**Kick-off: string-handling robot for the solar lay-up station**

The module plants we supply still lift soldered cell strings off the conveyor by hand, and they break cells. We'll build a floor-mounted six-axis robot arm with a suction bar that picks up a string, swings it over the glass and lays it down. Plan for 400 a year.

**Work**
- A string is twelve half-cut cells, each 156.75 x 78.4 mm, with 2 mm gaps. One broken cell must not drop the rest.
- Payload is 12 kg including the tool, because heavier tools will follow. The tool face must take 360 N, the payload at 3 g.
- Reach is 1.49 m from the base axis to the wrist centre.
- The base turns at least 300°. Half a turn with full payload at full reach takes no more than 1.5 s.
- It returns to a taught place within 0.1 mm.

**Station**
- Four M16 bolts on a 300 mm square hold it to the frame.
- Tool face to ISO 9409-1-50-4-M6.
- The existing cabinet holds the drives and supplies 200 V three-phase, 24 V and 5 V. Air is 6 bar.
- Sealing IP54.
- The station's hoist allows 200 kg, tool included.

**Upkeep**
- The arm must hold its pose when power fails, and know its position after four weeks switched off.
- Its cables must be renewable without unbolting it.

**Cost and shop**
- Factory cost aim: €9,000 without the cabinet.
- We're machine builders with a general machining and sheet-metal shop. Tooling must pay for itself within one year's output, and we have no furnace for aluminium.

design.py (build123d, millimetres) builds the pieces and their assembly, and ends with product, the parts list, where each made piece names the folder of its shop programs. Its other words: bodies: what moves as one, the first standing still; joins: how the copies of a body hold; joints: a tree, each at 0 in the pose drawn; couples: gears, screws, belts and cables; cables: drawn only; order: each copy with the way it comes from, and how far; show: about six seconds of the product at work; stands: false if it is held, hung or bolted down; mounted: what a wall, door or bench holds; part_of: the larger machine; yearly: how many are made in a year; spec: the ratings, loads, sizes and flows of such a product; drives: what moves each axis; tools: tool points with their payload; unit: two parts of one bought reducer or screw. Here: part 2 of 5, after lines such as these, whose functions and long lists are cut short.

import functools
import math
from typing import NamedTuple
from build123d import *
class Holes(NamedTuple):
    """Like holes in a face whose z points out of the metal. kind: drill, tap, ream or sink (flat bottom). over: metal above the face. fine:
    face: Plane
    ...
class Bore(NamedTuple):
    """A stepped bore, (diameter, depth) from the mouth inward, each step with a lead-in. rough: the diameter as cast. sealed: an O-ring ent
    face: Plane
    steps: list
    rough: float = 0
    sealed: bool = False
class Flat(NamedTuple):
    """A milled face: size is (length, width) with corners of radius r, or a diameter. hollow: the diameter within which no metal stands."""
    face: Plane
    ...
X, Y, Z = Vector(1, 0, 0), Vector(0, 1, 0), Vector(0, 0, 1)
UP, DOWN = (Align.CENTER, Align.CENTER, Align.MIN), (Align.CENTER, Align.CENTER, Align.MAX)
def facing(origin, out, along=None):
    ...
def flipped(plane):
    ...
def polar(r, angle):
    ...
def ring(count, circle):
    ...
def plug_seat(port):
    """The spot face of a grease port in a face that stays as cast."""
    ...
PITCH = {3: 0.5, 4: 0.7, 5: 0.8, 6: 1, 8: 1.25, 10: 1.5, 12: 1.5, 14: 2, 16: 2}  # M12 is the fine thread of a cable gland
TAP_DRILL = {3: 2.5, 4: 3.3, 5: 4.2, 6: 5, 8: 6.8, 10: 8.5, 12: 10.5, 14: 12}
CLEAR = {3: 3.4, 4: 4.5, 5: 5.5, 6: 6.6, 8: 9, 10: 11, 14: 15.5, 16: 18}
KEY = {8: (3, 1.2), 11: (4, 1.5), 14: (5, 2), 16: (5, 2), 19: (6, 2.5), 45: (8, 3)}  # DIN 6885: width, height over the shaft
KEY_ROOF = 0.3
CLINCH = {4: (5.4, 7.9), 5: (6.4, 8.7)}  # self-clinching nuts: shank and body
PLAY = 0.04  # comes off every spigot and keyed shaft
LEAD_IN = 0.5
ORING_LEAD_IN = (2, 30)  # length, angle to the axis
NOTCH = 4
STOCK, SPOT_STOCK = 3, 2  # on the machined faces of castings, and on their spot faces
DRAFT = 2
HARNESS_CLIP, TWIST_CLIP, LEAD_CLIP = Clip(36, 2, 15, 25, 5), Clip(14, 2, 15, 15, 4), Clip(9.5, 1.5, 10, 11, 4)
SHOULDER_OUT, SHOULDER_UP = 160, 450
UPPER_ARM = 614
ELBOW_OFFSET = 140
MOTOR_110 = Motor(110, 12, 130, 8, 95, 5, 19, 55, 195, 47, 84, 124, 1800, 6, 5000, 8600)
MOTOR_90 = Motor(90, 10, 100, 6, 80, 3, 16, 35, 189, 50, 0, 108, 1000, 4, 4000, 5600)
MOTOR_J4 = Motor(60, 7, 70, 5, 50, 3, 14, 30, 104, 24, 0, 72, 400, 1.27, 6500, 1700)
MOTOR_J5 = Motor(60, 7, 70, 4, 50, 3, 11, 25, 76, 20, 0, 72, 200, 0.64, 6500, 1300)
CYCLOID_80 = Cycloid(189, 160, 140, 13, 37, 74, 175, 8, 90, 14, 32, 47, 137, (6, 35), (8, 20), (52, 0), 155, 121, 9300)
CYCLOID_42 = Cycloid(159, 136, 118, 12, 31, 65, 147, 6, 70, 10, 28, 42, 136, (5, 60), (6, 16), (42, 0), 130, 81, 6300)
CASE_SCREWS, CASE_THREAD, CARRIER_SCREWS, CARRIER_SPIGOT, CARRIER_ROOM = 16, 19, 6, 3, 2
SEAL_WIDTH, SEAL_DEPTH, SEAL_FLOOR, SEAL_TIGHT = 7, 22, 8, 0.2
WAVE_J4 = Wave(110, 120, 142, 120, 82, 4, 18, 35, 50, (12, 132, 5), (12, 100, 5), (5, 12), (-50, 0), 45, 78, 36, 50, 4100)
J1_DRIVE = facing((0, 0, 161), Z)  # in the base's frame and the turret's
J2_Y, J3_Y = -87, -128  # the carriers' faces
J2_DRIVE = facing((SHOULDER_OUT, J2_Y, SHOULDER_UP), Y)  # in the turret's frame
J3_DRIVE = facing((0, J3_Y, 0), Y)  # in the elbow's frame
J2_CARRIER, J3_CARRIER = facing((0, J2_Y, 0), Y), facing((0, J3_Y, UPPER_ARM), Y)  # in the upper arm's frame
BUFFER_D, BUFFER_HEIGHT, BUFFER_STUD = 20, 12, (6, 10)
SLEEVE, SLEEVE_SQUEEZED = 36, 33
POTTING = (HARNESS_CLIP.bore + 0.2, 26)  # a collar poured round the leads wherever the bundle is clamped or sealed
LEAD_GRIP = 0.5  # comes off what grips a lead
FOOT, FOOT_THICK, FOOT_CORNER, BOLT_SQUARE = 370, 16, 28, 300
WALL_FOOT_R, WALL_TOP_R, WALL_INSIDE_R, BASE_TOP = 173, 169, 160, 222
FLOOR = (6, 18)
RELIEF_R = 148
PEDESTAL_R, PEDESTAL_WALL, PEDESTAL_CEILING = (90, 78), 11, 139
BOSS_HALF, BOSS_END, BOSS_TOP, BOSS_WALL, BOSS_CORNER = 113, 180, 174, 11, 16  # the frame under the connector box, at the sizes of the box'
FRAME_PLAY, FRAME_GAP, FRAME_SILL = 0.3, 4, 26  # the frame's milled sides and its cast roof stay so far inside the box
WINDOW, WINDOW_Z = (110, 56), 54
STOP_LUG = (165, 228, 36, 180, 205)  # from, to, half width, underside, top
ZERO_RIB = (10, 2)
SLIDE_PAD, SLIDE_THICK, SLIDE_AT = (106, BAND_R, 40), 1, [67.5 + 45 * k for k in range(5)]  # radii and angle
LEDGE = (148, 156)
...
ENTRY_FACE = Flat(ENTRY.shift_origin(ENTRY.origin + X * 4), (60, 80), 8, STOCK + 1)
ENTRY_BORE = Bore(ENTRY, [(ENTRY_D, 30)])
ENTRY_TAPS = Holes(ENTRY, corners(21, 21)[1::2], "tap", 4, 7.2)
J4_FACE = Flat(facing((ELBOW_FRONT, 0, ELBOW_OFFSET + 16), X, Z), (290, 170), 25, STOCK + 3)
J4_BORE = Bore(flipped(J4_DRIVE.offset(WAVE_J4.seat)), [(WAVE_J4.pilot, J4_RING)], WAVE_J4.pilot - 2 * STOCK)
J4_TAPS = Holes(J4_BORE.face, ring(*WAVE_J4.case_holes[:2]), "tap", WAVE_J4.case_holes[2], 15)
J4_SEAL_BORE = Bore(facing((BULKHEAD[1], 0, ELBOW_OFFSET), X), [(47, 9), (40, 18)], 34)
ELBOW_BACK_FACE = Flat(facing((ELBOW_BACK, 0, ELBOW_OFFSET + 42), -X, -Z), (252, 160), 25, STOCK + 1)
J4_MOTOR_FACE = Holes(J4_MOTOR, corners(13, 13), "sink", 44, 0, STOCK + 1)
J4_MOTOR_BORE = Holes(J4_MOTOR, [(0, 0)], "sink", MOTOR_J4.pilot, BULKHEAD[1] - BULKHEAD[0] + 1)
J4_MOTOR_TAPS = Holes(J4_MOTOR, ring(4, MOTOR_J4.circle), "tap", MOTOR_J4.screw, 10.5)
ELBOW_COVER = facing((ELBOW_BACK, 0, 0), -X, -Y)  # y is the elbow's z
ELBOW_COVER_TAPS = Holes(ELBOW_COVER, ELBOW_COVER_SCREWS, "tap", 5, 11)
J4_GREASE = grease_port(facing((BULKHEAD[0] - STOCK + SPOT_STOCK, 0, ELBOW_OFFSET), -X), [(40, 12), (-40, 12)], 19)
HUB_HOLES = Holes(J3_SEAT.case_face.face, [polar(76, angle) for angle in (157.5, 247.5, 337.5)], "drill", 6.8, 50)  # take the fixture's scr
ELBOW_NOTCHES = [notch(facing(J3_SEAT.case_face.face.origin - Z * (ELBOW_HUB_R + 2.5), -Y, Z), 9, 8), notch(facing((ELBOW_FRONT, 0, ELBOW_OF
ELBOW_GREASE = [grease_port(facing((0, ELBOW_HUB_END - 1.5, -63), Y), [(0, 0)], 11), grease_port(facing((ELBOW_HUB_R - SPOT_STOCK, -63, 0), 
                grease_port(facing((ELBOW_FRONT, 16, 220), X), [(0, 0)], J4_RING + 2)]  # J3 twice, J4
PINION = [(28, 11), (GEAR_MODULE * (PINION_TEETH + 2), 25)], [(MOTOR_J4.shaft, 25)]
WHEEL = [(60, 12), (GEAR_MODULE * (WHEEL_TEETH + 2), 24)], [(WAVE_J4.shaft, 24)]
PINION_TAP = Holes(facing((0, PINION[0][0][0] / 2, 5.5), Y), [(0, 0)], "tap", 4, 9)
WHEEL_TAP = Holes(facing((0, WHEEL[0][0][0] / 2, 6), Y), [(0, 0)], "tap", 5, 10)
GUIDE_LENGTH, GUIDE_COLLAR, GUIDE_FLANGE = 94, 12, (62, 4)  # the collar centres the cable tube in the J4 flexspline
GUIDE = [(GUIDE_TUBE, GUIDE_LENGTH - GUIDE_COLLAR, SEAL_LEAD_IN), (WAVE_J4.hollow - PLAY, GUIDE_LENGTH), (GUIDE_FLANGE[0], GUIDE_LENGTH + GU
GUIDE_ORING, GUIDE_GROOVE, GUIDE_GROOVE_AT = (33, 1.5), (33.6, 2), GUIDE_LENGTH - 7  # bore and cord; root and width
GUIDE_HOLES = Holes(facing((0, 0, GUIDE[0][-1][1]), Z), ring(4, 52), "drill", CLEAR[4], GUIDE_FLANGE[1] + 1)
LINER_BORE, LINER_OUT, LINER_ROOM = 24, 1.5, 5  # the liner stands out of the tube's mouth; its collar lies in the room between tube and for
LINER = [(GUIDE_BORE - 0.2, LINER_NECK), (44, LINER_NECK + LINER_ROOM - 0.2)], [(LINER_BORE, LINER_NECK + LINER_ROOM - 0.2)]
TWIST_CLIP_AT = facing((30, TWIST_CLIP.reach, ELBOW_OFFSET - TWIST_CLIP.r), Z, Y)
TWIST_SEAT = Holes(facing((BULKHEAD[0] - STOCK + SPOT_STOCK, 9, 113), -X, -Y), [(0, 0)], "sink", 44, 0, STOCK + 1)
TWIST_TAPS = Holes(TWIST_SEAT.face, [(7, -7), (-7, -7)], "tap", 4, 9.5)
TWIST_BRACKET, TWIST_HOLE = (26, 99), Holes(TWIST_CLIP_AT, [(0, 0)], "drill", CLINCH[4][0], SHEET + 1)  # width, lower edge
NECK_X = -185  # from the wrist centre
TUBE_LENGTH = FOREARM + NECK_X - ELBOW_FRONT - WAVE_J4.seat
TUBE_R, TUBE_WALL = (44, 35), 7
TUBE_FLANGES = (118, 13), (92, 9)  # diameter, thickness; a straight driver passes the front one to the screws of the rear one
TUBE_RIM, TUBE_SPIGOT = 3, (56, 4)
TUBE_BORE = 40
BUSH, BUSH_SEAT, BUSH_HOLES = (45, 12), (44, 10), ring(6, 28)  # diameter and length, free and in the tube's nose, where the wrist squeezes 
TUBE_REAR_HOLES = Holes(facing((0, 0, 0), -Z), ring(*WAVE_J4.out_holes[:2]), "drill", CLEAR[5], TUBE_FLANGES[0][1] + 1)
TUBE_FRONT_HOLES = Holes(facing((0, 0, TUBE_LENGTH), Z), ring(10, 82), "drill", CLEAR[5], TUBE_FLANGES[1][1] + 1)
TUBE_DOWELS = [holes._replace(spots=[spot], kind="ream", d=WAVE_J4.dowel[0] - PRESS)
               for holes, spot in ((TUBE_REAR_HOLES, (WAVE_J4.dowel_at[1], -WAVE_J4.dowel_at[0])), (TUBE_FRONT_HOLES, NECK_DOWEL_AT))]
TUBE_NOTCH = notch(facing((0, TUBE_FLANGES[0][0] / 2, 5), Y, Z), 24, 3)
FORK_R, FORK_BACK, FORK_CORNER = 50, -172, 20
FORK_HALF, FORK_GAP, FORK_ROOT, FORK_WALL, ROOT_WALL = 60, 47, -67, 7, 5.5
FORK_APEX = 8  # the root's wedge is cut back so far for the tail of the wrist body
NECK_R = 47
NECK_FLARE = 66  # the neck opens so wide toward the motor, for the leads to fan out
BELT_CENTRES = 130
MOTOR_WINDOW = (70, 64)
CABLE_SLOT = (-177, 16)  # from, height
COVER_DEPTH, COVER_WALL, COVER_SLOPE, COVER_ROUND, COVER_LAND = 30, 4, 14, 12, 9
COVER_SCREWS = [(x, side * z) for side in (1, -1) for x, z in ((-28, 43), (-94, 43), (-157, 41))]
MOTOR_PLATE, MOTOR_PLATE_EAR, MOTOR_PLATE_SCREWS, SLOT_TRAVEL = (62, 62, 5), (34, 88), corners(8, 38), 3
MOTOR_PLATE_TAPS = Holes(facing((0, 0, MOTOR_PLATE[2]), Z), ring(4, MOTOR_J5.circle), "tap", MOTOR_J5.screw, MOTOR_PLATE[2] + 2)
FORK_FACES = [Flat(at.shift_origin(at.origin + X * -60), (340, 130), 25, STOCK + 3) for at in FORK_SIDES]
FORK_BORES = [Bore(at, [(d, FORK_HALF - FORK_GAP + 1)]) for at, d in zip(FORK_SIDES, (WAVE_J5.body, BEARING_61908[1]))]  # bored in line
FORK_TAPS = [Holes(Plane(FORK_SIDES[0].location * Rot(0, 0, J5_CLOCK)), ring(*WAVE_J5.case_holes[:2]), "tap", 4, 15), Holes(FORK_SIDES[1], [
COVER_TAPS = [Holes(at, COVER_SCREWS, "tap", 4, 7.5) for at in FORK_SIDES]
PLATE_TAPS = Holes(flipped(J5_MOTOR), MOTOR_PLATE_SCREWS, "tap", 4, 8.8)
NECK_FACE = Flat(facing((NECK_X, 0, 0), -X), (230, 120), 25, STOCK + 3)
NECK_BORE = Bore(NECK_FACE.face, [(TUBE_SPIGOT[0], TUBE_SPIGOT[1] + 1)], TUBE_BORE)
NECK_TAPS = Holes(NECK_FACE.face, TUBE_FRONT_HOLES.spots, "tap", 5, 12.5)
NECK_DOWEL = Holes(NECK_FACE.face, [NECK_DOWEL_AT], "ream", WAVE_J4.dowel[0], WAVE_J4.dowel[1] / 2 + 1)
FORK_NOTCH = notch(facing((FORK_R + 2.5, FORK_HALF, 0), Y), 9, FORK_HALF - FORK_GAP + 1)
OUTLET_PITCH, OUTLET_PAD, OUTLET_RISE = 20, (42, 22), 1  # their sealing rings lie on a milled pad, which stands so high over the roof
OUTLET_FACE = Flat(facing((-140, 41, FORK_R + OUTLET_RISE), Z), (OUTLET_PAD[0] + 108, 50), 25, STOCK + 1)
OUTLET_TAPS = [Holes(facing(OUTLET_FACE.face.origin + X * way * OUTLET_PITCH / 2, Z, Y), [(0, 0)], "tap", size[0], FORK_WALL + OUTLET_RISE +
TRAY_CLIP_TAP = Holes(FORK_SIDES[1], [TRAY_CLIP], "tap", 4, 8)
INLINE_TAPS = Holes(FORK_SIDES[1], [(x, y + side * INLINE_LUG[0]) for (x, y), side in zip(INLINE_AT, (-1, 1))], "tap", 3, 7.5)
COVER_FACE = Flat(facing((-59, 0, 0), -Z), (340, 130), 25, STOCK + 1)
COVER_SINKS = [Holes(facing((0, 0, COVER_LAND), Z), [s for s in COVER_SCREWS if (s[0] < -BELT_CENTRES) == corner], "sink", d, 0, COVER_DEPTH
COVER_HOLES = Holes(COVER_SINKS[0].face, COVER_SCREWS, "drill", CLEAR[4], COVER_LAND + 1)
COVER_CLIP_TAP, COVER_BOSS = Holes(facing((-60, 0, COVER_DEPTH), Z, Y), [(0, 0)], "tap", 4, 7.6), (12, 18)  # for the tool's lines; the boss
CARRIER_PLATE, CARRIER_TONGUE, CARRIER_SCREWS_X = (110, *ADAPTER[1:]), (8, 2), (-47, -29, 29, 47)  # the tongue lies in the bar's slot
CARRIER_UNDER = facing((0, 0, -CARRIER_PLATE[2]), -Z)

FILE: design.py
CELL_WIDTH, CELL_GAP = 78.4, 2  # half-cut solar cells of 156.75 mm; the crossbars slide to suit others
GRIPPERS, GRIPPER_PITCH = 12, CELL_WIDTH + CELL_GAP
GRIPPER_X = [(k - (GRIPPERS - 1) / 2) * GRIPPER_PITCH for k in range(GRIPPERS)]
CROSSBAR, CUP_Y = (16, 108, 5), 45
CUP_SPOTS, CUP_HOLE = [(0, CUP_Y), (0, -CUP_Y)], 8.4
CUP_D, CUP_DROP, STEM_THREAD, STEM_RISE = 20, 58, 17, 24
# Manifolds and ejector are screwed down by feet that lie clear of their passages
MANIFOLD, MANIFOLD_FOOT, MANIFOLD_SCREW, MANIFOLD_PORT = (48, 18, 22), (80, 4), 34, 14
MANIFOLD_X = GRIPPER_X[1::3]
EJECTOR, EJECTOR_FOOT, EJECTOR_PORTS = (40, 20, 26), (12, 42, 4), (10, -10)  # ports: air, lead
EJECTOR_TAPS = Holes(CARRIER_UNDER, [(0, 16), (0, -16)], "tap", 4, CARRIER_PLATE[2] + 2)
TOOL_CLIP_TAP = Holes(CARRIER_UNDER, [(46, -31)], "tap", 4, CARRIER_PLATE[2] + 2)
PORT, PORT_Z, GALLERY = (9, 4), 15, 4


# ================================================================ features
def revolved(points, radius=0):
    """A solid about z from its half section (r, z); radius rounds the corners that lie off the axis."""
    with BuildPart() as solid:
        with BuildSketch(Plane.XZ) as section:
            with BuildLine():
                Polyline(*dict.fromkeys(points), close=True)
            make_face()
            if radius:
                fillet(section.vertices().filter_by(lambda v: v.X > 0.01), radius)
        revolve(axis=Axis.Z)
    return solid.part


def outline(points, radius=0):
    with BuildSketch() as sketch:
        with BuildLine():
            Polyline(*points, close=True)
        make_face()
        if radius:
            fillet(sketch.vertices(), radius)
    return sketch.sketch.face()


def oblong(x0, x1, y0, y1, radius=0):
    return outline([(x0, y0), (x1, y0), (x1, y1), (x0, y1)], radius)


def sector(inner, outer, angle):
    """A part of a ring, to both sides of +x."""
    with BuildSketch() as sketch:
        with BuildLine():
            arcs = [CenterArc((0, 0), r, -angle / 2, angle) for r in (outer, inner)]
            for end in (0, 1):
                Line(arcs[0] @ end, arcs[1] @ end)
        make_face()
    return sketch.sketch.face()


def drafted(plane, face, ahead, behind=0, draft=DRAFT, rounded=0):
    """A face of the parting plane drawn out to both sides with draft, its far edges rounded."""
    with BuildPart() as solid:
        for way, depth in ((1, ahead), (-1, behind)):
            if depth:
                start = plane * face
                add(Solid.extrude_taper(start if start.normal_at().dot(plane.z_dir) * way > 0 else -start, plane.z_dir * way * depth, draft))
        if rounded:
            ends = solid.edges().group_by(Axis(plane.origin, plane.z_dir))
            fillet((ends[-1] if ahead else []) + (ends[0] if behind else []), rounded)
    return solid.part


def pitch(h):
    return h.fine or PITCH.get(h.d, 0)


def drill_depth(h):
    """How deep the drill's full diameter goes."""
    return h.depth + {"tap": 3 * pitch(h), "ream": 1}.get(h.kind, 0)


def drill_size(h):
    if h.kind == "tap":
        return h.d - h.fine if h.fine else TAP_DRILL[h.d]
    return round(h.d - 0.2, 1) if h.kind == "ream" else h.d


def point_length(d):
    return d / 2 * math.tan(math.radians(20))


def drill(*sets):
    for h in sets:
        r, core, deep = h.d / 2, drill_size(h) / 2, drill_depth(h)
        section = [(0, h.over), (r, h.over), (r, -h.depth)] + ([(core, -h.depth), (core, -deep)] if deep > h.depth else [])
        tool = revolved(section + [(0, -deep - (0 if h.kind == "sink" else point_length(2 * core)))])
        with Locations(*[h.face.location * Pos(x, y) for x, y in h.spots]):
            add(tool, mode=Mode.SUBTRACT)


def bore(*bores):
    for b in bores:
        section, top = [(0, 0)], 0
        for d, depth in b.steps:
            length, angle = ORING_LEAD_IN if b.sealed else (LEAD_IN, 45)
            section += [(d / 2 + length * math.tan(math.radians(angle)), -top), (d / 2, -top - length), (d / 2, -depth)]
            top = depth
        with Locations(b.face):
            add(revolved(section + [(0, -top)]), mode=Mode.SUBTRACT)


def mill(*flats):
    for f in flats:
        shape = oblong(-f.size[0] / 2, f.size[0] / 2, -f.size[1] / 2, f.size[1] / 2, f.r) if isinstance(f.size, tuple) else Face(Wire.make_circle(f.size / 2))
        extrude(f.face * shape, f.stock, dir=f.face.z_dir, mode=Mode.SUBTRACT)


def machine(*features):
    for f in features:
        {Holes: drill, Bore: bore, Flat: mill}[type(f)](f)


def contour(steps, way):
    """The (r, z) line of a turned outside (way 1) or inside (way -1), with a lead-in on each standing edge. A step's third item, if any, is the length and angle of its lower lead-in."""
    points, z0 = [], 0
    for k, (d, z1, *taper) in enumerate(steps):
        r, c = d / 2, min(LEAD_IN, (z1 - z0) / 4)
        length, angle = taper[0] if taper else (c, 45)
        below, above = (j < 0 or j == len(steps) or (d - steps[j][0]) * way > 0 for j in (k - 1, k + 1))
        points += ([(r - way * length * math.tan(math.radians(angle)), z0), (r, z0 + length)] if below else [(r, z0)]) + ([(r, z1 - c), (r - way * c, z1)] if above else [(r, z1)])
        z0 = z1
    return points


def turned(outside, inside):
    return revolved(contour(outside, 1) + (contour(inside, -1)[::-1] or [(0, outside[-1][1]), (0, 0)]))


def strip(points, thick, radius):
    """The section of bent sheet round its middle line; radius is the inner one."""
    points = [Vector(p) for p in points]
    lefts = [Z.cross(b - a).normalized() for a, b in zip(points, points[1:])]
    knees = list(zip(lefts, lefts[1:]))
    mitres = [lefts[0], *[(m + n) / (1 + m.dot(n)) for m, n in knees], lefts[-1]]
    with BuildSketch() as section:
        with BuildLine():
            for side in (1, -1):
                FilletPolyline(*[p + m * (side * thick / 2) for p, m in zip(points, mitres)], radius=[radius + thick * (m.cross(n).Z * side < 0) for m, n in knees])
            for end in (0, 1):
                Line(*[points[-end] + mitres[-end] * (side * thick / 2) for side in (1, -1)])
        make_face()
    return section.sketch.face()


def keyway(shaft, z0, z1):
    width, height = KEY[shaft]
    with Locations((0, 0, z0)):
        Box(shaft / 2 + height + KEY_ROOF, width, z1 - z0, align=(Align.MIN, Align.CENTER, Align.MIN), mode=Mode.SUBTRACT)


def key(shaft, z0, z1):
    width, height = KEY[shaft]
    with Locations((shaft / 2 - 2, 0, z0)):
        Box(height + 2, width - PLAY / 2, z1 - z0, align=(Align.MIN, Align.CENTER, Align.MIN))


def hexagon(across, z0, z1, mode=Mode.ADD):
    extrude(Plane.XY.offset(z0) * outline(ring(6, across / math.cos(math.radians(30)))), z1 - z0, dir=Z, mode=mode)


# ================================================================ base
@functools.cache
def base_casting():
    top, pedestal_top = BASE_TOP + STOCK, J1_DRIVE.origin.Z + CARRIER_SPIGOT + STOCK
    with BuildPart() as casting:
        add(drafted(Plane.XY.offset(-STOCK), oblong(-FOOT / 2, FOOT / 2, -FOOT / 2, FOOT / 2, FOOT_CORNER), FOOT_THICK + STOCK, rounded=4))
        with Locations((0, 0, FOOT_THICK)):
            Cone(WALL_FOOT_R, WALL_TOP_R, top - FOOT_THICK, align=UP)
        fillet(casting.edges().filter_by(GeomType.CIRCLE).filter_by(lambda e: abs(e.radius - WALL_FOOT_R) < 0.01), 5)
        # rib by which J1 is set to zero
        extrude(Plane.XZ * outline([(-WALL_FOOT_R - ZERO_RIB[1], FLOOR[0]), (-WALL_INSIDE_R, FLOOR[0]), (-WALL_INSIDE_R, top), (-WALL_TOP_R - ZERO_RIB[1], top)]), ZERO_RIB[0] / 2, both=True)
        # frame for the connector box, with stock on its sides, and the lug of the J1 stop
        with BuildSketch(Plane.YZ.offset(WALL_INSIDE_R / 2)) as rim:
            add(oblong(FRAME_GAP - BOSS_HALF, BOSS_HALF - FRAME_GAP, FLOOR[0], BOSS_TOP - FRAME_GAP))
            fillet(rim.vertices().group_by(Axis.Y)[-1], BOSS_CORNER - FRAME_GAP)
            add(oblong(-BOSS_HALF - SPOT_STOCK, BOSS_HALF + SPOT_STOCK, FLOOR[0], BOSS_TOP - BOSS_CORNER))
            add(oblong(BOSS_WALL - BOSS_HALF, BOSS_HALF - BOSS_WALL, FRAME_SILL, BOSS_TOP - FRAME_GAP - BOSS_WALL, 6), mode=Mode.SUBTRACT)
        extrude(amount=BOSS_END - WALL_INSIDE_R / 2)
        x0, x1, half, under, lug_top = STOP_LUG
        add(drafted(Plane.XY.offset(under), oblong(x0 - 10, x1, -half, half, 8), lug_top + STOCK - under))
        # ring-shaped room for the harness, and the hollow of the pedestal
        add(revolved([(PEDESTAL_R[0], FLOOR[1]), (WALL_INSIDE_R, FLOOR[1]), (WALL_INSIDE_R, top + 20), (0, top + 20), (0, pedestal_top), (PEDESTAL_R[1], pedestal_top)], 4), mode=Mode.SUBTRACT)
        add(revolved([(0, -20), (RELIEF_R + 2, -20), (RELIEF_R, FLOOR[0]), (PEDESTAL_R[0] - PEDESTAL_WALL + 1, FLOOR[0]), (PEDESTAL_R[1] - PEDESTAL_WALL + 3, PEDESTAL_CEILING), (0, PEDESTAL_CEILING)], 4), mode=Mode.SUBTRACT)
        with BuildSketch(Plane.YZ.offset(RELIEF_R - 10)):
            with Locations((0, WINDOW_Z)):
                RectangleRounded(*WINDOW, 14)
        extrude(amount=BOSS_END - RELIEF_R + 10, mode=Mode.SUBTRACT)
        # the ledge on which the upper run of the J1 loop lies when it is long
        with BuildPart() as ledge:
            extrude(Plane.XY.offset(LEDGE[0]) * sector(SLIDE_PAD[0] - 4, WALL_INSIDE_R + 5, SLIDE_PAD[2] + 4), LEDGE[1] - LEDGE[0], dir=Z)
            fillet(ledge.edges().filter_by(Axis.Z), 5)
            fillet(ledge.faces().filter_by(Axis.Z).edges(), 3)
    return casting.part


def make_base():
    with BuildPart() as base:
        add(base_casting())
        machine(FOOT_FACE, RIM_FACE, STOP_FACE, *HOOD_SEATS, *PEDESTAL_SEAT, ZERO_RIB_NOTCH)
        drill(BOLT_SPOTS, BOLT_HOLES, DOWEL_HOLES, JACK_HOLES, DRAIN_HOLES, CLIP_TAP, STOP_TAPS, *HOOD_TAPS, BASE_EARTH_TAP, GREASE_WAY)
    return base.part


def make_connector_box():
    half, top = BOSS_HALF + SHEET / 2, BOSS_TOP + SHEET / 2
    with BuildPart() as box:
        extrude(Plane.YZ.offset(HOOD_FRONT) * strip([(-half, HOOD_BOTTOM), (-half, top), (half, top), (half, HOOD_BOTTOM)], SHEET, BOSS_CORNER), 160, dir=X)
        split(bisect_by=LID.offset(-SHEET), keep=Keep.BOTTOM)
        fillet(box.edges().filter_by(Axis.Y).group_by(Axis.Z)[0].group_by(Axis.X)[0], HOOD_TOE)
        # the roof steps back round the base's wall
        with Locations((HOOD_FRONT, 0, BOSS_TOP - BOSS_CORNER - 2)):
            Box(20, 3 * BOSS_HALF, 2 * BOSS_CORNER, align=UP, mode=Mode.SUBTRACT)
        with Locations((0, 0, BOSS_TOP - 1)):
            Cylinder(WALL_TOP_R + 3, 2 * SHEET, align=UP, mode=Mode.SUBTRACT)
        with BuildSketch(BOARD_SEAT):
            with Locations(BOARD_PLUG_AT):
                RectangleRounded(*BOARD_SLOT, 3)
        extrude(amount=-SHEET, mode=Mode.SUBTRACT)
        drill(STANDOFF_HOLES, *[Holes(h.face.offset(FRAME_PLAY + SHEET), h.spots, "drill", HOOD_HOLE, SHEET) for h in HOOD_TAPS])
    return box.part


def make_box_floor():
    """Closes the connector box from below"""
    half, low, high = BOSS_HALF - SHEET / 2, HOOD_BOTTOM + SHEET / 2, HOOD_BOTTOM + FLOOR_FLANGE
    with BuildPart() as floor:
        extrude(Plane.YZ.offset(BOSS_END + FRAME_GAP) * strip([(-half, high), (-half, low), (half, low), (half, high)], SHEET, SHEET), 120, dir=X)
        split(bisect_by=LID.offset(-SHEET), keep=Keep.BOTTOM)
    return floor.part


def lid_outline():
    with BuildSketch() as sketch:
        Rectangle(*LID_SIZE)
        fillet(sketch.vertices().group_by(Axis.Y)[-1], BOSS_CORNER + SHEET)
        fillet(sketch.vertices().group_by(Axis.Y)[0], SHEET)
    return sketch.sketch.face()


def lid_frame():
    with BuildSketch() as sketch:
        add(lid_outline())
        RectangleRounded(LID_SIZE[0] - 2 * HOOD_LIP - 2, LID_SIZE[1] - HOOD_LIP - 4, 8, mode=Mode.SUBTRACT)
        with Locations(LID_LUGS):
            Circle(LID_LUG_R)
    return sketch.sketch.face()


def make_box_rim():
    """Welded all round on the mouth of the connector box, as an unbroken seat for the gasket"""
    with BuildPart() as rim:
        extrude(lid_frame(), SHEET, dir=-Z)
        drill(RIM_HOLES)
    return rim.part


def make_connector_plate():
    """z = 0 lies on its gasket."""
    with BuildPart() as plate:
        with BuildSketch():
            add(lid_outline())
            for at, (length, _) in zip(SOCKET_AT, SOCKET_SIZES):
                with Locations(at):
                    RectangleRounded(SOCKET_WIDTHS[0], length, 3, mode=Mode.SUBTRACT)
            with Locations(LID_SCREWS):
                Circle(CLEAR[4] / 2, mode=Mode.SUBTRACT)
            with Locations(AIR_INLET_AT, GREASE_OUTLET_AT):
                Circle(INLET[0] / 2 + 0.25, mode=Mode.SUBTRACT)
            with Locations(EARTH_AT):
                Circle(CLEAR[6] / 2, mode=Mode.SUBTRACT)
        extrude(amount=SHEET)
        drill(SOCKET_HOLES)
    return plate.part


def make_lid_gasket():
    with BuildPart() as gasket:
        with BuildSketch():
            add(lid_frame())
            with Locations(LID_SCREWS):
                Circle((LID_SPACER[1] - SPACER_GRIP) / 2, mode=Mode.SUBTRACT)
        extrude(amount=LID_FOAM)
    return gasket.part


def make_rating_plate():
    with BuildPart() as plate:
        with BuildSketch():
            RectangleRounded(*RATING_PLATE[:2], 3)
        extrude(amount=RATING_PLATE[2])
    return plate.part


def make_backup_board():
    with BuildPart() as board:
        with BuildSketch():
            Rectangle(*BOARD_SIZE)
            with Locations(BOARD_HOLES):
                Circle(1.6, mode=Mode.SUBTRACT)
            with Locations(CELL_AT), Locations(CELL_PEGS):
                Circle(1.3, mode=Mode.SUBTRACT)
        extrude(amount=BOARD_THICK)
    return board.part


def battery_outline(outset):
    a, b = (size / 2 + outset for size in BATTERY_ROOM[:2])
    return oblong(-a, a, -b, b, 2 + outset)


def make_battery_cover():
    """z = 0 is the side of the connector box"""
    brim = Plane.XY.offset(LID_SPACER[2])
    with BuildPart() as cover:
        extrude(brim * battery_outline(BATTERY_WALL), BATTERY_ROOM[2] + BATTERY_WALL - LID_SPACER[2], dir=Z)
        fillet(cover.edges().group_by(Axis.Z)[-1], BATTERY_WALL)
        extrude(brim * battery_outline(BATTERY_RIM), BATTERY_RIM, dir=Z)
        extrude(battery_outline(0), BATTERY_ROOM[2], dir=Z, mode=Mode.SUBTRACT)
        drill(Holes(Plane.XY.offset(BATTERY_ROOM[2] + BATTERY_WALL), BOARD_HOLES, "drill", CLEAR[3], BATTERY_WALL))
    return cover.part


def make_battery_gasket():
    with BuildPart() as gasket:
        with BuildSketch():
            add(battery_outline(BATTERY_RIM))
            add(battery_outline(0), mode=Mode.SUBTRACT)
        extrude(amount=LID_FOAM)
    return gasket.part


def make_slide_pad():
    """Keeps the J1 loop off the cast floor, ledge and ceiling"""
    with BuildPart() as pad:
        extrude(sector(*SLIDE_PAD), SLIDE_THICK, dir=Z)
    return pad.part


def make_stop_block():
    with BuildPart() as block:
        Box(*STOP_BLOCK, align=UP)
        mill(*STOP_SHOULDERS)
        drill(STOP_HOLES, STOP_PAD_TAP)
    return block.part

# ================================================================ turret
def gear_room(gear, motor):
    """The grease chamber behind a cycloidal reducer as it is cast, in the reducer's frame."""
    r, roof = gear.pilot / 2 - STOCK, gear.motor_at - SEAL_DEPTH - SEAL_FLOOR
    shoulder = r - 5 if gear is CYCLOID_80 else motor.size / 2 - 9
    pilot, recess = motor.pilot / 2 - STOCK, gear.motor_at - motor.spigot - 2 + STOCK
    return revolved([(0, 0), (r, 0), (r, gear.length - 4), (shoulder, gear.length + 12), (shoulder - 6, roof), (gear.hub / 2, roof), (gear.hub / 2, recess), (pilot, recess), (pilot, gear.motor_at + 20), (0, gear.motor_at + 20)])


@functools.cache
def turret_casting():
    side = Plane.XZ  # the parting; its z points to the arm
    hub_under, seat = J1_SEAT.case_face.face.origin.Z - STOCK, J1_SEAT.motor_face.face.origin.Z + STOCK
    case_at, motor_at = CYCLOID_80.seat - STOCK, CYCLOID_80.motor_at + STOCK
    with BuildPart() as collar:
        with BuildSketch(Plane.XZ):
            with BuildLine():
                Polyline((DISC_R - 6, DISC_TOP), (DISC_R, DISC_TOP - 5), (DISC_R, DISC_UNDER - STOCK + 1), (WALL_INSIDE_R, DISC_UNDER - STOCK), (WALL_INSIDE_R - 4, DISC_CEILING), (HUB_R + 6, DISC_CEILING),
                         (HUB_R + 1, DISC_CEILING - 6), (HUB_R, hub_under), (0, hub_under), (0, SHOULDER_UP), (COLLAR_R, SHOULDER_UP), (COLLAR_R, COLLAR_FLOOR - 6))
                sweep_out = Line((DISC_R - 6, DISC_TOP), (COLLAR_R + 30, DISC_TOP + 3))
                TangentArc(sweep_out @ 1, (COLLAR_R, COLLAR_FLOOR - 6), tangent=sweep_out % 1)
            make_face()
        revolve(axis=Axis.Z)
        # the collar's rim climbs from the back to the shoulder
        with BuildSketch(side):
            with BuildLine():
                Spline(*COLLAR_RIM)
                Polyline(COLLAR_RIM[-1], (COLLAR_R + 4, COLLAR_RIM[-1][1]), (COLLAR_R + 4, SHOULDER_UP + 1), (COLLAR_RIM[0][0], SHOULDER_UP + 1), COLLAR_RIM[0])
            make_face()
        extrude(amount=COLLAR_R + 1, both=True, mode=Mode.SUBTRACT)
        with Locations(flipped(J2_DRIVE.offset(case_at))):
            Cone(BARREL_R + 5, BARREL_R + 8, 60, align=UP, mode=Mode.SUBTRACT)
    with BuildPart() as casting:
        add(collar.part)
        # column under the shoulder, pocketed from both sides
        add(drafted(side, outline(COLUMN, 10), COLUMN_HALF, COLUMN_HALF, rounded=5))
        for way in (1, -1):
            pocket = Plane.XZ.offset(way * (COLUMN_HALF + 10))
            add(drafted(pocket, outline(COLUMN_POCKET, 12), *((0, COLUMN_HALF + 10 - COLUMN_WEB)[::way]), rounded=4), mode=Mode.SUBTRACT)
        # lugs for the J2 buffers, the dog of the J1 stop, and the pad where the harness comes up
        for (x0, x1, z0, z1), (out, up) in ((REAR_LUG, (2.3, 4)), (FRONT_LUG, (4, 2.3))):
            add(drafted(side, oblong(x0 - 2.3, x1 + out, z0 - 2.3, z1 + up, 6), LUG_END, draft=1, rounded=3))
        add(drafted(side, outline(DOG, 4), DOG_HALF, DOG_HALF, rounded=2))
        add(drafted(side, oblong(*GATE_PAD[:2], DISC_CEILING + 2, GATE_PAD_TOP + STOCK + 2, 3), GATE_PAD[2], GATE_PAD[2]) & Solid.make_cylinder(DISC_R + 0.5, SHOULDER_UP))
        # the well of the J1 motor, with its seat
        with Locations((0, 0, COLLAR_FLOOR)):
            add(revolved([(0, 0), (COLLAR_R - COLLAR_WALL, 0), (COLLAR_R - COLLAR_WALL, 200), (0, 200)], 3), mode=Mode.SUBTRACT)
        pad = J1_SEAT.motor_face.size[0] / 2 - 1
        add(drafted(Plane.XY.offset(COLLAR_FLOOR - 1), oblong(-pad, pad, -pad, pad, J1_SEAT.motor_face.r - 1), seat - COLLAR_FLOOR + 1))
        # shoulder barrel and motor boss, with a pad on top
        with Locations(J2_DRIVE):
            middle, end = -J2_Y, BARREL_END - J2_Y
            add(revolved([(0, case_at), (BARREL_R - 2, case_at), (BARREL_R, middle), (BARREL_R - 1, end - 4), (BARREL_R - 5, end), (MOTOR_BOSS_R + 4, end + 1), (MOTOR_BOSS_R + 1, end + 4), (MOTOR_BOSS_R, motor_at), (0, motor_at)]))
        add(drafted(side, oblong(SHOULDER_OUT - TOP_PAD[0] / 2, SHOULDER_OUT + TOP_PAD[0] / 2, SHOULDER_UP + 80, TOP_PAD[1] + STOCK + 1, 3), -J2_Y - case_at - 4, BARREL_END - 2))
        with Locations(J1_DRIVE, J2_DRIVE):
            add(gear_room(CYCLOID_80, MOTOR_110), mode=Mode.SUBTRACT)
    return casting.part


def make_turret():
    with BuildPart() as turret:
        add(turret_casting())
        machine(*J1_SEAT, *J2_SEAT)
        with Locations(SKIRT_FACE.face):
            add(revolved([(SKIRT_FACE.hollow / 2, 0), (SKIRT_FACE.size / 2, 0), (SKIRT_FACE.size / 2, SKIRT_FACE.stock), (SKIRT_FACE.hollow / 2, SKIRT_FACE.stock)]), mode=Mode.SUBTRACT)
        mill(TOP_FACE, GATE_FACE, GATE_WAY, *SHELVES, *BUFFER_SEATS, DOG_NOTCH)
        drill(*SHELF_TAPS, GUARD_TAPS, SPARE_TAPS, DISC_HOLES, ZERO_TAPS, J1_GREASE, J2_GREASE, *J2_BUFFER_TAPS, plug_seat(J1_GREASE))
    return turret.part


def make_cable_guard():
    """Presses the gate seal down; its apron hangs over the base's rim."""
    back, front, half, apron, drop = GUARD
    with BuildPart() as guard:
        extrude(Plane.XZ * strip([(back + SHEET / 2, -drop), (back + SHEET / 2, SHEET / 2), (back + 10, SHEET / 2)], SHEET, SHEET), apron, both=True)
        with BuildSketch():
            add(oblong(back + 8, front, -half, half, 4))
            with Locations((GATE_X, 0)):
                RectangleRounded(*GATE_SLOT, GATE_WAY.r, mode=Mode.SUBTRACT)
            with Locations(GUARD_SCREWS):
                Circle(CLEAR[5] / 2, mode=Mode.SUBTRACT)
        extrude(amount=SHEET)
    return guard.part


def make_gate_seal():
    """Shuts the gate round the harness's collar, which stretches its hole. The slit by which it goes round is left out"""
    _, front, half, _, _ = GUARD
    with BuildPart() as seal:
        with BuildSketch():
            add(oblong(GATE_SEAL_BACK, front, -half, half, 4))
            with Locations(tuple(GATE_COLLAR.origin)[:2]):
                Circle(POTTING[0] / 2 - LEAD_GRIP, mode=Mode.SUBTRACT)
            with Locations(GUARD_SCREWS):
                Circle(CLEAR[5] / 2, mode=Mode.SUBTRACT)
        extrude(amount=GATE_SEAL)
    return seal.part


def make_harness_hanger():
    """Lies under the gate seal, and lifts out with the harness; its tongue hangs in the gate and carries the clip"""
    (_, front, half, _, _), (y0, y1, drop), x = GUARD, HANGER_TONGUE, HANGER_CLIP_AT.origin.X - SHEET / 2
    with BuildPart() as hanger:
        with BuildSketch(GUARD_TAPS.face):
            add(oblong(GATE_SEAL_BACK, front, -half, half, 4))
            with Locations((GATE_X, 0)):
                RectangleRounded(*GATE_SLOT, 3, mode=Mode.SUBTRACT)
            with Locations(GUARD_SCREWS):
                Circle(CLEAR[5] / 2, mode=Mode.SUBTRACT)
        extrude(amount=SHEET)
        level = GATE_PAD_TOP + SHEET / 2
        extrude(Plane.XZ.offset(-y0) * strip([(GATE_SEAL_BACK + 4, level), (x, level), (x, GATE_PAD_TOP - drop)], SHEET, SHEET), y1 - y0, dir=Y)
        drill(HANGER_HOLE)
    return hanger.part


def make_lead_bracket():
    """Stands beside the J2 motor, for its leads to be tied to; the two holes in its top let a driver down to the foot."""
    foot, width, height, top = LEAD_BRACKET
    with BuildPart() as bracket:
        extrude(Plane.XZ * strip([(foot, SHEET / 2), (SHEET / 2, SHEET / 2), (SHEET / 2, height), (top, height)], SHEET, SHEET), width / 2, both=True)
        drill(Holes(Plane.XY.offset(SHEET), BRACKET_SCREWS, "drill", CLEAR[5], SHEET), Holes(Plane.XY.offset(height + SHEET / 2), BRACKET_SCREWS, "drill", 13, SHEET))
    return bracket.part


CLAMP_SEAT = facing((0, 0, CLAMP_AXIS), -X, Y)
TONGUE_SEAT = Plane(Pos(0, 0, PLATE / 2) * Rot(0, -TONGUE_ANGLE, 0) * Pos(TONGUE_SADDLE, 0, PLATE / 2))
SADDLE_SPOTS = [(0, SADDLE_SCREW), (0, -SADDLE_SCREW)]
CLAMP_HOLES, TONGUE_HOLES = (Holes(at, SADDLE_SPOTS, "drill", CLINCH[5][0], PLATE + 1) for at in (CLAMP_SEAT, TONGUE_SEAT))


def make_turret_clamp_bracket():
    with BuildPart() as bracket:
        extrude(Plane.XZ * strip([(CLAMP_FOOT, PLATE / 2), (PLATE / 2, PLATE / 2), (PLATE / 2, CLAMP_HEIGHT)], PLATE, BEND), CLAMP_WIDTH / 2, both=True)
        drill(Holes(Plane.XY.offset(PLATE), BRACKET_SCREWS, "drill", CLEAR[5], PLATE), CLAMP_HOLES)
    return bracket.part


def make_arm_clamp_bracket():
    with BuildPart() as bracket:
        tip = Vector(0, PLATE / 2) + Vector(polar(TONGUE, TONGUE_ANGLE))
        extrude(Plane.XZ * strip([(-TONGUE_FOOT, PLATE / 2), (0, PLATE / 2), tip], PLATE, BEND), TONGUE_WIDTH / 2, both=True)
        drill(Holes(Plane.XY.offset(PLATE), TONGUE_SCREWS, "drill", CLEAR[6], PLATE), TONGUE_HOLES)
    return bracket.part


def make_saddle():
    """Squeezes the sleeve, which runs along x, against its bracket."""
    t, leg, end, knee = SADDLE_THICK, (SLEEVE + SADDLE_THICK) / 2, SADDLE_SCREW + 7, SLEEVE_SQUEEZED - SLEEVE / 2
    with BuildPart() as saddle:
        with BuildSketch(Plane.YZ):
            with BuildLine():
                for side in (1, -1):
                    FilletPolyline((side * end, t / 2), (side * leg, t / 2), (side * leg, knee), radius=1.5 * t)
                CenterArc((0, knee), leg, 0, 180)
            trace(line_width=t)
        extrude(amount=SADDLE_WIDTH / 2, both=True)
        drill(Holes(Plane.XY.offset(t), SADDLE_SPOTS, "drill", CLEAR[5], t))
    return saddle.part


ZERO_TICK = [(0, 14 - ZERO_PLATE[1]), (0, 28 - ZERO_PLATE[1])]


def make_zero_plate():
    """Reaches over the J2 reducer to the lug on the arm; its notch and engraved line mark zero."""
    with BuildPart() as plate:
        with BuildSketch():
            add(oblong(-ZERO_PLATE[0] / 2, ZERO_PLATE[0] / 2, 7 - ZERO_PLATE[1], 7, 3))
            with Locations((0, 7 - ZERO_PLATE[1])):
                Rectangle(NOTCH, 12, mode=Mode.SUBTRACT)
            with Locations(ZERO_TAPS.spots):
                Circle(CLEAR[4] / 2, mode=Mode.SUBTRACT)
        extrude(amount=SHEET)
    return plate.part


# ================================================================ upper arm
def arm_outline(inset):
    """Seen along J2: two round ends and their tangents."""
    lean = math.degrees(math.asin((ARM_R[0] - ARM_R[1]) / UPPER_ARM))
    (x0, z0), (x1, z1) = (polar(r - inset, lean) for r in ARM_R)
    with BuildSketch() as sketch:
        with BuildLine():
            ThreePointArc((-x0, z0), (0, inset - ARM_R[0]), (x0, z0))
            Line((x0, z0), (x1, UPPER_ARM + z1))
            ThreePointArc((x1, UPPER_ARM + z1), (0, UPPER_ARM + ARM_R[1] - inset), (-x1, UPPER_ARM + z1))
            Line((-x1, UPPER_ARM + z1), (-x0, z0))
        make_face()
    return sketch.sketch.face()


def arm_level(y):
    """Its z points outward, away from the turret."""
    return Plane.XZ.offset(-y)


def arm_box(side, end):
    """The box between the hubs, seen along J2; its sides and its ends are drawn in by so much."""
    with BuildSketch() as sketch:
        add(arm_outline(side))
        add(oblong(-ARM_R[0], ARM_R[0], ARM_BOX_START + end, UPPER_ARM - ARM_R[1]), mode=Mode.INTERSECT)
        with Locations((0, UPPER_ARM)):
            Circle(ARM_BOX_END_R + end, mode=Mode.SUBTRACT)
        fillet(sketch.vertices(), 2 + end / 2)
    return sketch.sketch.face()


@functools.cache
def upper_arm_casting():
    deep = 110
    with BuildPart() as casting:
        add(drafted(arm_level(ARM_PARTING), arm_outline(0), deep, ARM_BACK - ARM_PARTING, draft=1.5, rounded=3))
        # the channel, whose floor steps out round J3
        with BuildPart(mode=Mode.SUBTRACT):
            add(drafted(arm_level(ARM_FLOOR - deep), arm_outline(ARM_WALL + 1.5), 0, deep, draft=1.5, rounded=5))
            with Locations(Plane((0, ARM_PARTING, UPPER_ARM), z_dir=-Y)):
                Cone(ARM_RELIEF_R + 16, ARM_RELIEF_R + 10, ARM_PARTING - ARM_END_FLOOR, align=UP, mode=Mode.SUBTRACT)
        # the walls' crown
        with BuildSketch(Plane.ZY):
            with BuildLine():
                Spline(*ARM_EDGE)
                Polyline(ARM_EDGE[-1], (ARM_EDGE[-1][0], -250), (ARM_EDGE[0][0], -250), ARM_EDGE[0])
            make_face()
        extrude(amount=ARM_R[0] + 5, both=True, mode=Mode.SUBTRACT)
        # the box with its two windows, and the bosses of the cable brackets and the earth screw
        add(drafted(arm_level(ARM_PARTING), arm_box(ARM_WALL / 2, 0), ARM_PARTING - ARM_DECK))
        with BuildPart(mode=Mode.SUBTRACT) as hollow:
            extrude(arm_level(ARM_FLOOR) * arm_box(ARM_WALL, ARM_WALL + 1), ARM_FLOOR - ARM_DECK - ARM_DECK_THICK, dir=-Y)
            fillet(hollow.edges().group_by(Axis.Y)[0] + hollow.edges().group_by(Axis.Y)[-1], 4)
        with Locations(arm_level(ARM_DECK - 1)), Locations([(0, z) for z in ARM_WINDOWS]):
            Cylinder(ARM_WINDOW / 2, ARM_DECK_THICK + 2, align=DOWN, mode=Mode.SUBTRACT)
        with Locations(*[h.face.location * Pos(x, y, STOCK) for h in (*ARM_CLAMP_SPOTS, ARM_EARTH_SPOT) for x, y in h.spots]):
            Cone(11, 9, ARM_FLOOR - ARM_BOSS_TOP + STOCK + 1, align=DOWN)
        # relief for the J3 reducer, the two hubs, the J3 buffers' lug and the lug that meets the J2 buffers
        with Locations(Plane((0, ARM_RELIEF, UPPER_ARM), z_dir=Y)):
            Cone(ARM_RELIEF_R, ARM_RELIEF_R + 4, 30, align=UP, mode=Mode.SUBTRACT)
        for carrier, gear, r, root in zip((J2_CARRIER, J3_CARRIER), (CYCLOID_80, CYCLOID_42), ARM_HUB_R, (ARM_BACK, ARM_RELIEF)):
            top, under, recess = CARRIER_SPIGOT + STOCK, root - carrier.origin.Y - 2, gear.carrier / 2 - STOCK
            with Locations(carrier):
                add(revolved([(0, under), (r, under), (r - 1.5, top), (recess, top), (recess - 1, STOCK), (0, STOCK)]))
        width, length, face = ARM_BUFFER_LUG
        z = UPPER_ARM - ARM_BUFFER_R
        extrude(arm_level(face) * oblong(-width / 2, width / 2, z - length / 2, z + length / 2, 2), face - ARM_RELIEF + 1, dir=-Y)
        width, z0, z1, face = ARM_LUG
        add(drafted(arm_level(ARM_BACK - 1), oblong(-width / 2, width / 2, z0, z1, 5), 0, face - ARM_BACK + 1, rounded=3))
    return casting.part


def make_upper_arm():
    with BuildPart() as arm:
        add(upper_arm_casting())
        machine(*J2_HUB, *J3_HUB, *ARM_NOTCHES)
        drill(*ARM_CLAMP_SPOTS, *ARM_CLAMP_TAPS, ARM_EARTH_SPOT, ARM_EARTH_TAP, ARM_DRAINS, J3_BUFFER_TAP)
    return arm.part


# ================================================================ elbow
def pear(big, small):
    """The elbow's section: round about J4 and about its motor. x is across, y is the elbow's z."""
    lean = math.degrees(math.asin((big - small) / (J4_MOTOR_Z - ELBOW_OFFSET)))
    (x0, y0), (x1, y1) = polar(big, lean), polar(small, lean)
    with BuildSketch() as sketch:
        with BuildLine():
            ThreePointArc((-x0, ELBOW_OFFSET + y0), (0, ELBOW_OFFSET - big), (x0, ELBOW_OFFSET + y0))
            Line((x0, ELBOW_OFFSET + y0), (x1, J4_MOTOR_Z + y1))
            ThreePointArc((x1, J4_MOTOR_Z + y1), (0, J4_MOTOR_Z + small), (-x1, J4_MOTOR_Z + y1))
            Line((-x1, J4_MOTOR_Z + y1), (-x0, ELBOW_OFFSET + y0))
        make_face()
    return sketch.sketch.face()


def pear_loft(rows):
    return Solid.make_loft([(Plane.YZ.offset(x) * pear(big, small)).outer_wire() for x, big, small in rows], ruled=True)


def elbow_lug(stop):
    """The section (x, z) of the lug that lies on a buffer when J3 stands at stop."""
    way, tip = math.copysign(1, stop), ARM_BUFFER_LUG[0] / 2 + BUFFER_HEIGHT
    return [tuple(Vector(way * (tip + x), -z).rotate(Axis.Z, stop))[:2] for x, z in ELBOW_LUG]


@functools.cache
def elbow_casting():
    parting, gear, w = Plane.YZ, CYCLOID_42, ELBOW_WALL
    motor_y = J3_Y + gear.motor_at
    (back, back_big, back_small), (_, big, small) = ELBOW_ROWS[:2]
    with BuildPart() as casting:
        add(pear_loft(ELBOW_ROWS))
        # J3 hub, the square block that carries the motor, and the gusset under the J4 drive
        with Locations(J3_DRIVE):
            end = ELBOW_HUB_END - J3_Y
            add(revolved([(0, gear.seat - STOCK), (ELBOW_HUB_R, gear.seat - STOCK), (ELBOW_HUB_R, end - 5), (ELBOW_HUB_R - 5, end), (0, end + 4)]))
        add(drafted(parting, oblong(ELBOW_HUB_END - 8, motor_y + STOCK + 2, -ELBOW_BLOCK - 3, ELBOW_OFFSET - 40, 6), ELBOW_BLOCK, ELBOW_BLOCK, rounded=3.5))
        with BuildPart():
            add(drafted(parting, oblong(ELBOW_HUB_END + 10, motor_y - 14, -20, ELBOW_OFFSET - 40, 6), ELBOW_FRONT - 15, draft=1.5))
            split(bisect_by=Plane((ELBOW_BLOCK + 8, 0, -5), z_dir=(1, 0, -0.8)), keep=Keep.BOTTOM)
        # lugs that meet the J3 buffers, each on a root that grows out of the hub, and the pad where the harness enters
        for stop in J3_STOPS:
            section, root = elbow_lug(stop), J3_Y + gear.seat + 2
            xs, zs = zip(*section)
            reach, end = max(map(abs, xs)) + 2, ELBOW_HUB_END + (-12 if stop > 0 else 6)
            side = oblong(root, end, min(*zs, ELBOW_BLOCK + 12) - 4, max(zs) + 3, 3)
            add(drafted(parting, side, *((reach, 0) if stop > 0 else (4, reach)), draft=1, rounded=2))
            extrude(Plane.XZ.offset(-ELBOW_LUG_END) * outline(section, 1.5), root + 4 - ELBOW_LUG_END, dir=Y)
        add(drafted(parting, oblong(ENTRY.origin.Y - STOCK, ELBOW_HUB_END + 4, ENTRY.origin.Z - 30, ENTRY.origin.Z + 30, 5), ENTRY.origin.X + 28, 6, draft=1, rounded=3))
        # motor room, with bosses for the cover's screws
        with BuildPart(mode=Mode.SUBTRACT):
            add(pear_loft([(back - 1, back_big - w, back_small - w + 1), (0, big - w, small - w), (BULKHEAD[0] - STOCK, big - w - 3, small - w - 2)]))
            with Locations(*[ELBOW_COVER.location * Pos(x, y, STOCK + 2) for x, y in ELBOW_COVER_SCREWS]):
                Cylinder(7, 26, align=DOWN, mode=Mode.SUBTRACT)
        # gear chamber and the ways through the bulkhead
        add(pear_loft([(BULKHEAD[1], 62, 34), (ELBOW_FRONT - J4_RING, 58, 32)]), mode=Mode.SUBTRACT)
        for face, d in ((J4_BORE.face, J4_BORE.rough), (J4_SEAL_BORE.face, J4_SEAL_BORE.rough), (J4_MOTOR, MOTOR_J4.pilot - 2 * STOCK)):
            with Locations(face.offset(STOCK + 1)):
                Cylinder(d / 2, 26, align=DOWN, mode=Mode.SUBTRACT)
        with Locations(J3_DRIVE):
            add(gear_room(gear, MOTOR_90), mode=Mode.SUBTRACT)
    return casting.part


def make_elbow_housing():
    with BuildPart() as elbow:
        add(elbow_casting())
        machine(*J3_SEAT, ENTRY_FACE, ENTRY_BORE, ENTRY_TAPS)
        machine(J4_FACE, J4_BORE, J4_TAPS, J4_SEAL_BORE)
        machine(ELBOW_BACK_FACE, ELBOW_COVER_TAPS, J4_MOTOR_FACE, J4_MOTOR_BORE, J4_MOTOR_TAPS)
        machine(*ELBOW_GREASE, J4_GREASE, *map(plug_seat, (*ELBOW_GREASE[:2], J4_GREASE)), TWIST_SEAT, TWIST_TAPS, HUB_HOLES, *ELBOW_NOTCHES)
    return elbow.part


def make_elbow_cover():
    with BuildPart() as cover:
        with BuildSketch():
            add(pear(*ELBOW_ROWS[0][1:]))
            with Locations(ELBOW_COVER_SCREWS):
                Circle(CLEAR[5] / 2, mode=Mode.SUBTRACT)
            with Locations(OUTLET_AT):
                Circle(ENTRY_D / 2, mode=Mode.SUBTRACT)
        extrude(amount=PLATE)
    return cover.part


def make_elbow_gasket():
    _, big, small = ELBOW_ROWS[0]
    with BuildPart() as gasket:
        with BuildSketch():
            add(pear(big, small))
            add(pear(big - ELBOW_WALL, small - ELBOW_WALL + 1), mode=Mode.SUBTRACT)
            with Locations(ELBOW_COVER_SCREWS):
                Circle(7)
                Circle(CLEAR[5] / 2, mode=Mode.SUBTRACT)
        extrude(amount=GASKET)
    return gasket.part


def tooth_gap(teeth):
    """The gap between two involute teeth of 20 degrees, half a pitch from +x."""
    pitch_r = GEAR_MODULE * teeth / 2
    base_r, root_r, tip_r = pitch_r * math.cos(math.radians(20)), pitch_r - 1.25 * GEAR_MODULE, pitch_r + GEAR_MODULE + 0.2
    involute = lambda r: math.tan(a := math.acos(min(base_r / r, 1))) - a
    half = lambda r: math.degrees((math.pi * GEAR_MODULE / 2 + BACKLASH) / 2 / pitch_r + involute(r) - involute(pitch_r))
    flanks = [[polar(r, 180 / teeth + side * half(r)) for r in (root_r, pitch_r, tip_r)] for side in (1, -1)]
    with BuildSketch() as gap:
        with BuildLine():
            for flank in flanks:
                ThreePointArc(*flank)
            for k in (0, 2):
                Line(flanks[0][k], flanks[1][k])
        make_face()
    return gap.sketch.face()


def spur_gear(blank, teeth, tap):
    (_, hub), (_, top) = blank[0]
    with BuildPart() as gear:
        add(turned(*blank))
        with BuildSketch(Plane.XY.offset(hub)):
            with PolarLocations(0, teeth):
                add(tooth_gap(teeth))
        extrude(amount=top - hub, mode=Mode.SUBTRACT)
        keyway(blank[1][0][0], 0, top)
        drill(tap)
    return gear.part


def make_j4_pinion():
    return spur_gear(PINION, PINION_TEETH, PINION_TAP)


def make_j4_wheel():
    return spur_gear(WHEEL, WHEEL_TEETH, WHEEL_TAP)


def make_cable_tube():
    """Turns with the forearm and shuts the J4 gear chamber: an O-ring seals its collar, and the lip seal runs on its hardened end."""
    with BuildPart() as tube:
        add(turned(*GUIDE))
        with Locations((0, 0, GUIDE_GROOVE_AT)):
            add(make_ring(GUIDE_GROOVE[0], GUIDE_FLANGE[0], GUIDE_GROOVE[1]), mode=Mode.SUBTRACT)
        drill(GUIDE_HOLES)
    return tube.part


def make_tube_liner():
    """Keeps the leads off the steel of the cable tube"""
    with BuildPart() as liner:
        add(turned(*LINER))
    return liner.part


def make_twist_bracket():
    """Reaches back from the bulkhead, under the J4 axis"""
    (x, y, _), (width, low), top = TWIST_SEAT.face.origin, TWIST_BRACKET, TWIST_CLIP_AT.origin.Z - SHEET / 2
    with BuildPart() as bracket:
        section = strip([(x - SHEET / 2, low), (x - SHEET / 2, top), (TWIST_CLIP_AT.origin.X - TWIST_CLIP.width / 2, top)], SHEET, SHEET)
        extrude(Plane.XZ.offset(-y) * section, width / 2, both=True)
        drill(Holes(TWIST_TAPS.face.offset(SHEET), TWIST_TAPS.spots, "drill", CLEAR[4], SHEET), TWIST_HOLE)
    return bracket.part


# ================================================================ forearm and wrist
(REAR_FLANGE_D, REAR_FLANGE), (FRONT_FLANGE_D, FRONT_FLANGE) = TUBE_FLANGES
TUBE_SEATS = 45.2, 36.2  # the flanges are faced for the screws from these radii outward

def tube_section(stock):
    """The forearm tube's half section, as cast (with stock) or as turned."""
    s, front, guide = stock, TUBE_LENGTH - FRONT_FLANGE, GUIDE_FLANGE[0] / 2 + 0.5
    bore, spigot, nose = TUBE_BORE / 2, (TUBE_SPIGOT[0] - PLAY) / 2, TUBE_LENGTH + TUBE_SPIGOT[1]
    rear_r, front_r, (rear_seat, front_seat) = REAR_FLANGE_D / 2 + s, FRONT_FLANGE_D / 2 + s, TUBE_SEATS
    shank = [(rear_seat, REAR_FLANGE + 2.5), (TUBE_R[0], REAR_FLANGE + 6), (TUBE_R[1], front - 7), (front_seat, front - 2.5)]
    inside = [(bore, front - 4), (TUBE_R[1] - TUBE_WALL, front - 20), (TUBE_R[0] - TUBE_WALL, REAR_FLANGE + 20), (bore, REAR_FLANGE + 2)]
    if stock:
        return [(rear_r, -TUBE_RIM - s), (rear_r, REAR_FLANGE + 1.5), *shank, (front_r, front - 1.5), (front_r, nose + s), (bore, nose + s), *inside, (bore, -TUBE_RIM - s)]
    depth, rim, seat, c = GUIDE_FLANGE[1] + LINER_ROOM, WAVE_J4.output / 2, BUSH_SEAT[0] / 2, LEAD_IN
    return [(rear_r, -TUBE_RIM), (rear_r, REAR_FLANGE), (rear_seat, REAR_FLANGE), *shank, (front_seat, front), (front_r, front), (front_r, TUBE_LENGTH),
            (spigot, TUBE_LENGTH), (spigot, nose - c), (spigot - c, nose), (seat + 2 * c, nose), (seat, nose - 2 * c), (seat, nose - BUSH_SEAT[1]), (bore, nose - BUSH_SEAT[1]), *inside,
            (bore, depth), (guide, depth), (guide, c), (guide + c, 0), (rim, 0), (rim, c - TUBE_RIM), (rim + c, -TUBE_RIM)]


def make_forearm_tube():
    with BuildPart() as tube:
        add(revolved(tube_section(0)))
        machine(TUBE_NOTCH, TUBE_REAR_HOLES, TUBE_FRONT_HOLES, *TUBE_DOWELS)
    return tube.part


def fork_outline(inset=0, back=0):
    """The wrist housing and its covers, seen along J5."""
    r, x = FORK_R - inset, FORK_BACK + inset + back
    with BuildSketch() as sketch:
        with BuildLine():
            FilletPolyline((0, r), (x, r), (x, -r), (0, -r), radius=max(FORK_CORNER - inset, 7))
            ThreePointArc((0, -r), (r, 0), (0, r))
        make_face()
    return sketch.sketch.face()


@functools.cache
def wrist_housing_casting():
    wide, flank = FORK_HALF + STOCK + 2, FORK_ROOT - ROOT_WALL * math.sqrt(2)
    with BuildPart() as casting:
        extrude(Plane.XZ * fork_outline(), wide, both=True)
        add(drafted(Plane.XY, oblong(FORK_BACK, FORK_R + 10, -wide, wide), FORK_R + 1, FORK_R + 1, draft=1), mode=Mode.INTERSECT)
        with Locations(NECK_FACE.face):
            add(revolved([(0, STOCK), (NECK_R, STOCK), (NECK_R + 1, NECK_X - FORK_BACK - 12), (0, NECK_X - FORK_BACK - 12)]))
        # the pad of the tool's outlets
        a, b = (size / 2 for size in OUTLET_PAD)
        add(drafted(OUTLET_FACE.face.offset(-FORK_WALL), oblong(-a, a, -b, b, b - 1), FORK_WALL + STOCK))
        # the gap, whose root is a wedge so that the hand swings 135 degrees
        rows = [(z, FORK_ROOT - max(abs(z), FORK_APEX - 0.5), FORK_GAP + abs(z) / 30) for z in (-60, -FORK_APEX, 0, FORK_APEX, 60)]
        add(Solid.make_loft([(Plane.XY.offset(z) * oblong(x, FORK_R + 20, -half, half, 3)).outer_wire() for z, x, half in rows], ruled=True), mode=Mode.SUBTRACT)
        # room of the J5 motor, its windows, the cable way and the cored bores
        roof, back = FORK_R - FORK_WALL, FORK_BACK + 5
        extrude(Plane.XZ * outline([(flank - 12, 12), (flank - roof, roof), (back, roof), (back, -roof), (flank - roof, -roof), (flank - 12, -12)], 12), FORK_GAP + 1, both=True, mode=Mode.SUBTRACT)
        with BuildSketch(Plane.XZ):
            with Locations((-BELT_CENTRES - 2, 0)):
                RectangleRounded(*MOTOR_WINDOW, 12)
        extrude(amount=wide + 1, both=True, mode=Mode.SUBTRACT)
        extrude(Plane.XZ * oblong(CABLE_SLOT[0], back + 10, -CABLE_SLOT[1] / 2, CABLE_SLOT[1] / 2, 4), FORK_GAP - 4, dir=Y, mode=Mode.SUBTRACT)
        with Locations(NECK_FACE.face.offset(STOCK + 1)):
            Cylinder(NECK_BORE.rough / 2, 30, align=DOWN, mode=Mode.SUBTRACT)
        throat = NECK_BORE.steps[0][1] + 2
        with Locations(flipped(NECK_FACE.face.offset(-throat))):
            Cone(NECK_BORE.rough / 2, NECK_FLARE / 2, back - NECK_X - throat + 1, align=UP, mode=Mode.SUBTRACT)
    return casting.part


def make_wrist_housing():
    with BuildPart() as housing:
        add(wrist_housing_casting())
        machine(*FORK_FACES, *FORK_BORES, NECK_FACE, NECK_BORE, FORK_NOTCH, OUTLET_FACE)
        drill(*FORK_TAPS, *COVER_TAPS, PLATE_TAPS, INLINE_TAPS, TRAY_CLIP_TAP, NECK_TAPS, NECK_DOWEL, *OUTLET_TAPS)
    return housing.part


def cover_body(inset, under):
    """The cover's outside (inset 0) or its room: the back slopes, and the crown is rounded."""
    with BuildPart() as body:
        loft([Plane.XY.offset(under) * fork_outline(inset), Plane.XY.offset(COVER_DEPTH - inset) * fork_outline(inset + 2, COVER_SLOPE - inset / 2)], ruled=True)
        fillet(body.edges().group_by(Axis.Z)[-1], COVER_ROUND - inset)
    return body.part


@functools.cache
def wrist_cover_casting():
    with BuildPart() as casting:
        add(cover_body(0, -2))
        with BuildPart(mode=Mode.SUBTRACT):
            add(cover_body(COVER_WALL, -3))
            with Locations([(x, y, -3) for x, y in COVER_SCREWS]):
                Cone(6.5, 7.7, COVER_DEPTH + 3, align=UP, mode=Mode.SUBTRACT)
            with Locations((COVER_CLIP_TAP.face.origin.X, 0, COVER_BOSS[1])):
                Cone(COVER_BOSS[0] / 2, COVER_BOSS[0] / 2 + 1, COVER_DEPTH - COVER_BOSS[1], align=UP, mode=Mode.SUBTRACT)
    return casting.part


def make_wrist_cover():
    with BuildPart() as cover:
        add(wrist_cover_casting())
        machine(COVER_FACE, *COVER_SINKS, COVER_HOLES, COVER_CLIP_TAP)
    return cover.part


def make_wrist_gasket():
    with BuildPart() as gasket:
        with BuildSketch():
            add(fork_outline())
            add(fork_outline(COVER_WALL + 1), mode=Mode.SUBTRACT)
            with Locations(COVER_SCREWS):
                Circle(6.5)
                Circle(CLEAR[4] / 2, mode=Mode.SUBTRACT)
        extrude(amount=GASKET)
    return gasket.part


def make_j5_motor_plate():
    """Its slots let the motor slide to tension the belt."""
    with BuildPart() as plate:
        with BuildSketch():
            RectangleRounded(*MOTOR_PLATE[:2], 4)
            RectangleRounded(*MOTOR_PLATE_EAR, 4)
            Circle(MOTOR_J5.pilot / 2 + 0.1, mode=Mode.SUBTRACT)
            with Locations(MOTOR_PLATE_SCREWS):
                SlotCenterToCenter(SLOT_TRAVEL, CLEAR[4], mode=Mode.SUBTRACT)
        extrude(amount=MOTOR_PLATE[2])
        drill(MOTOR_PLATE_TAPS)
    return plate.part
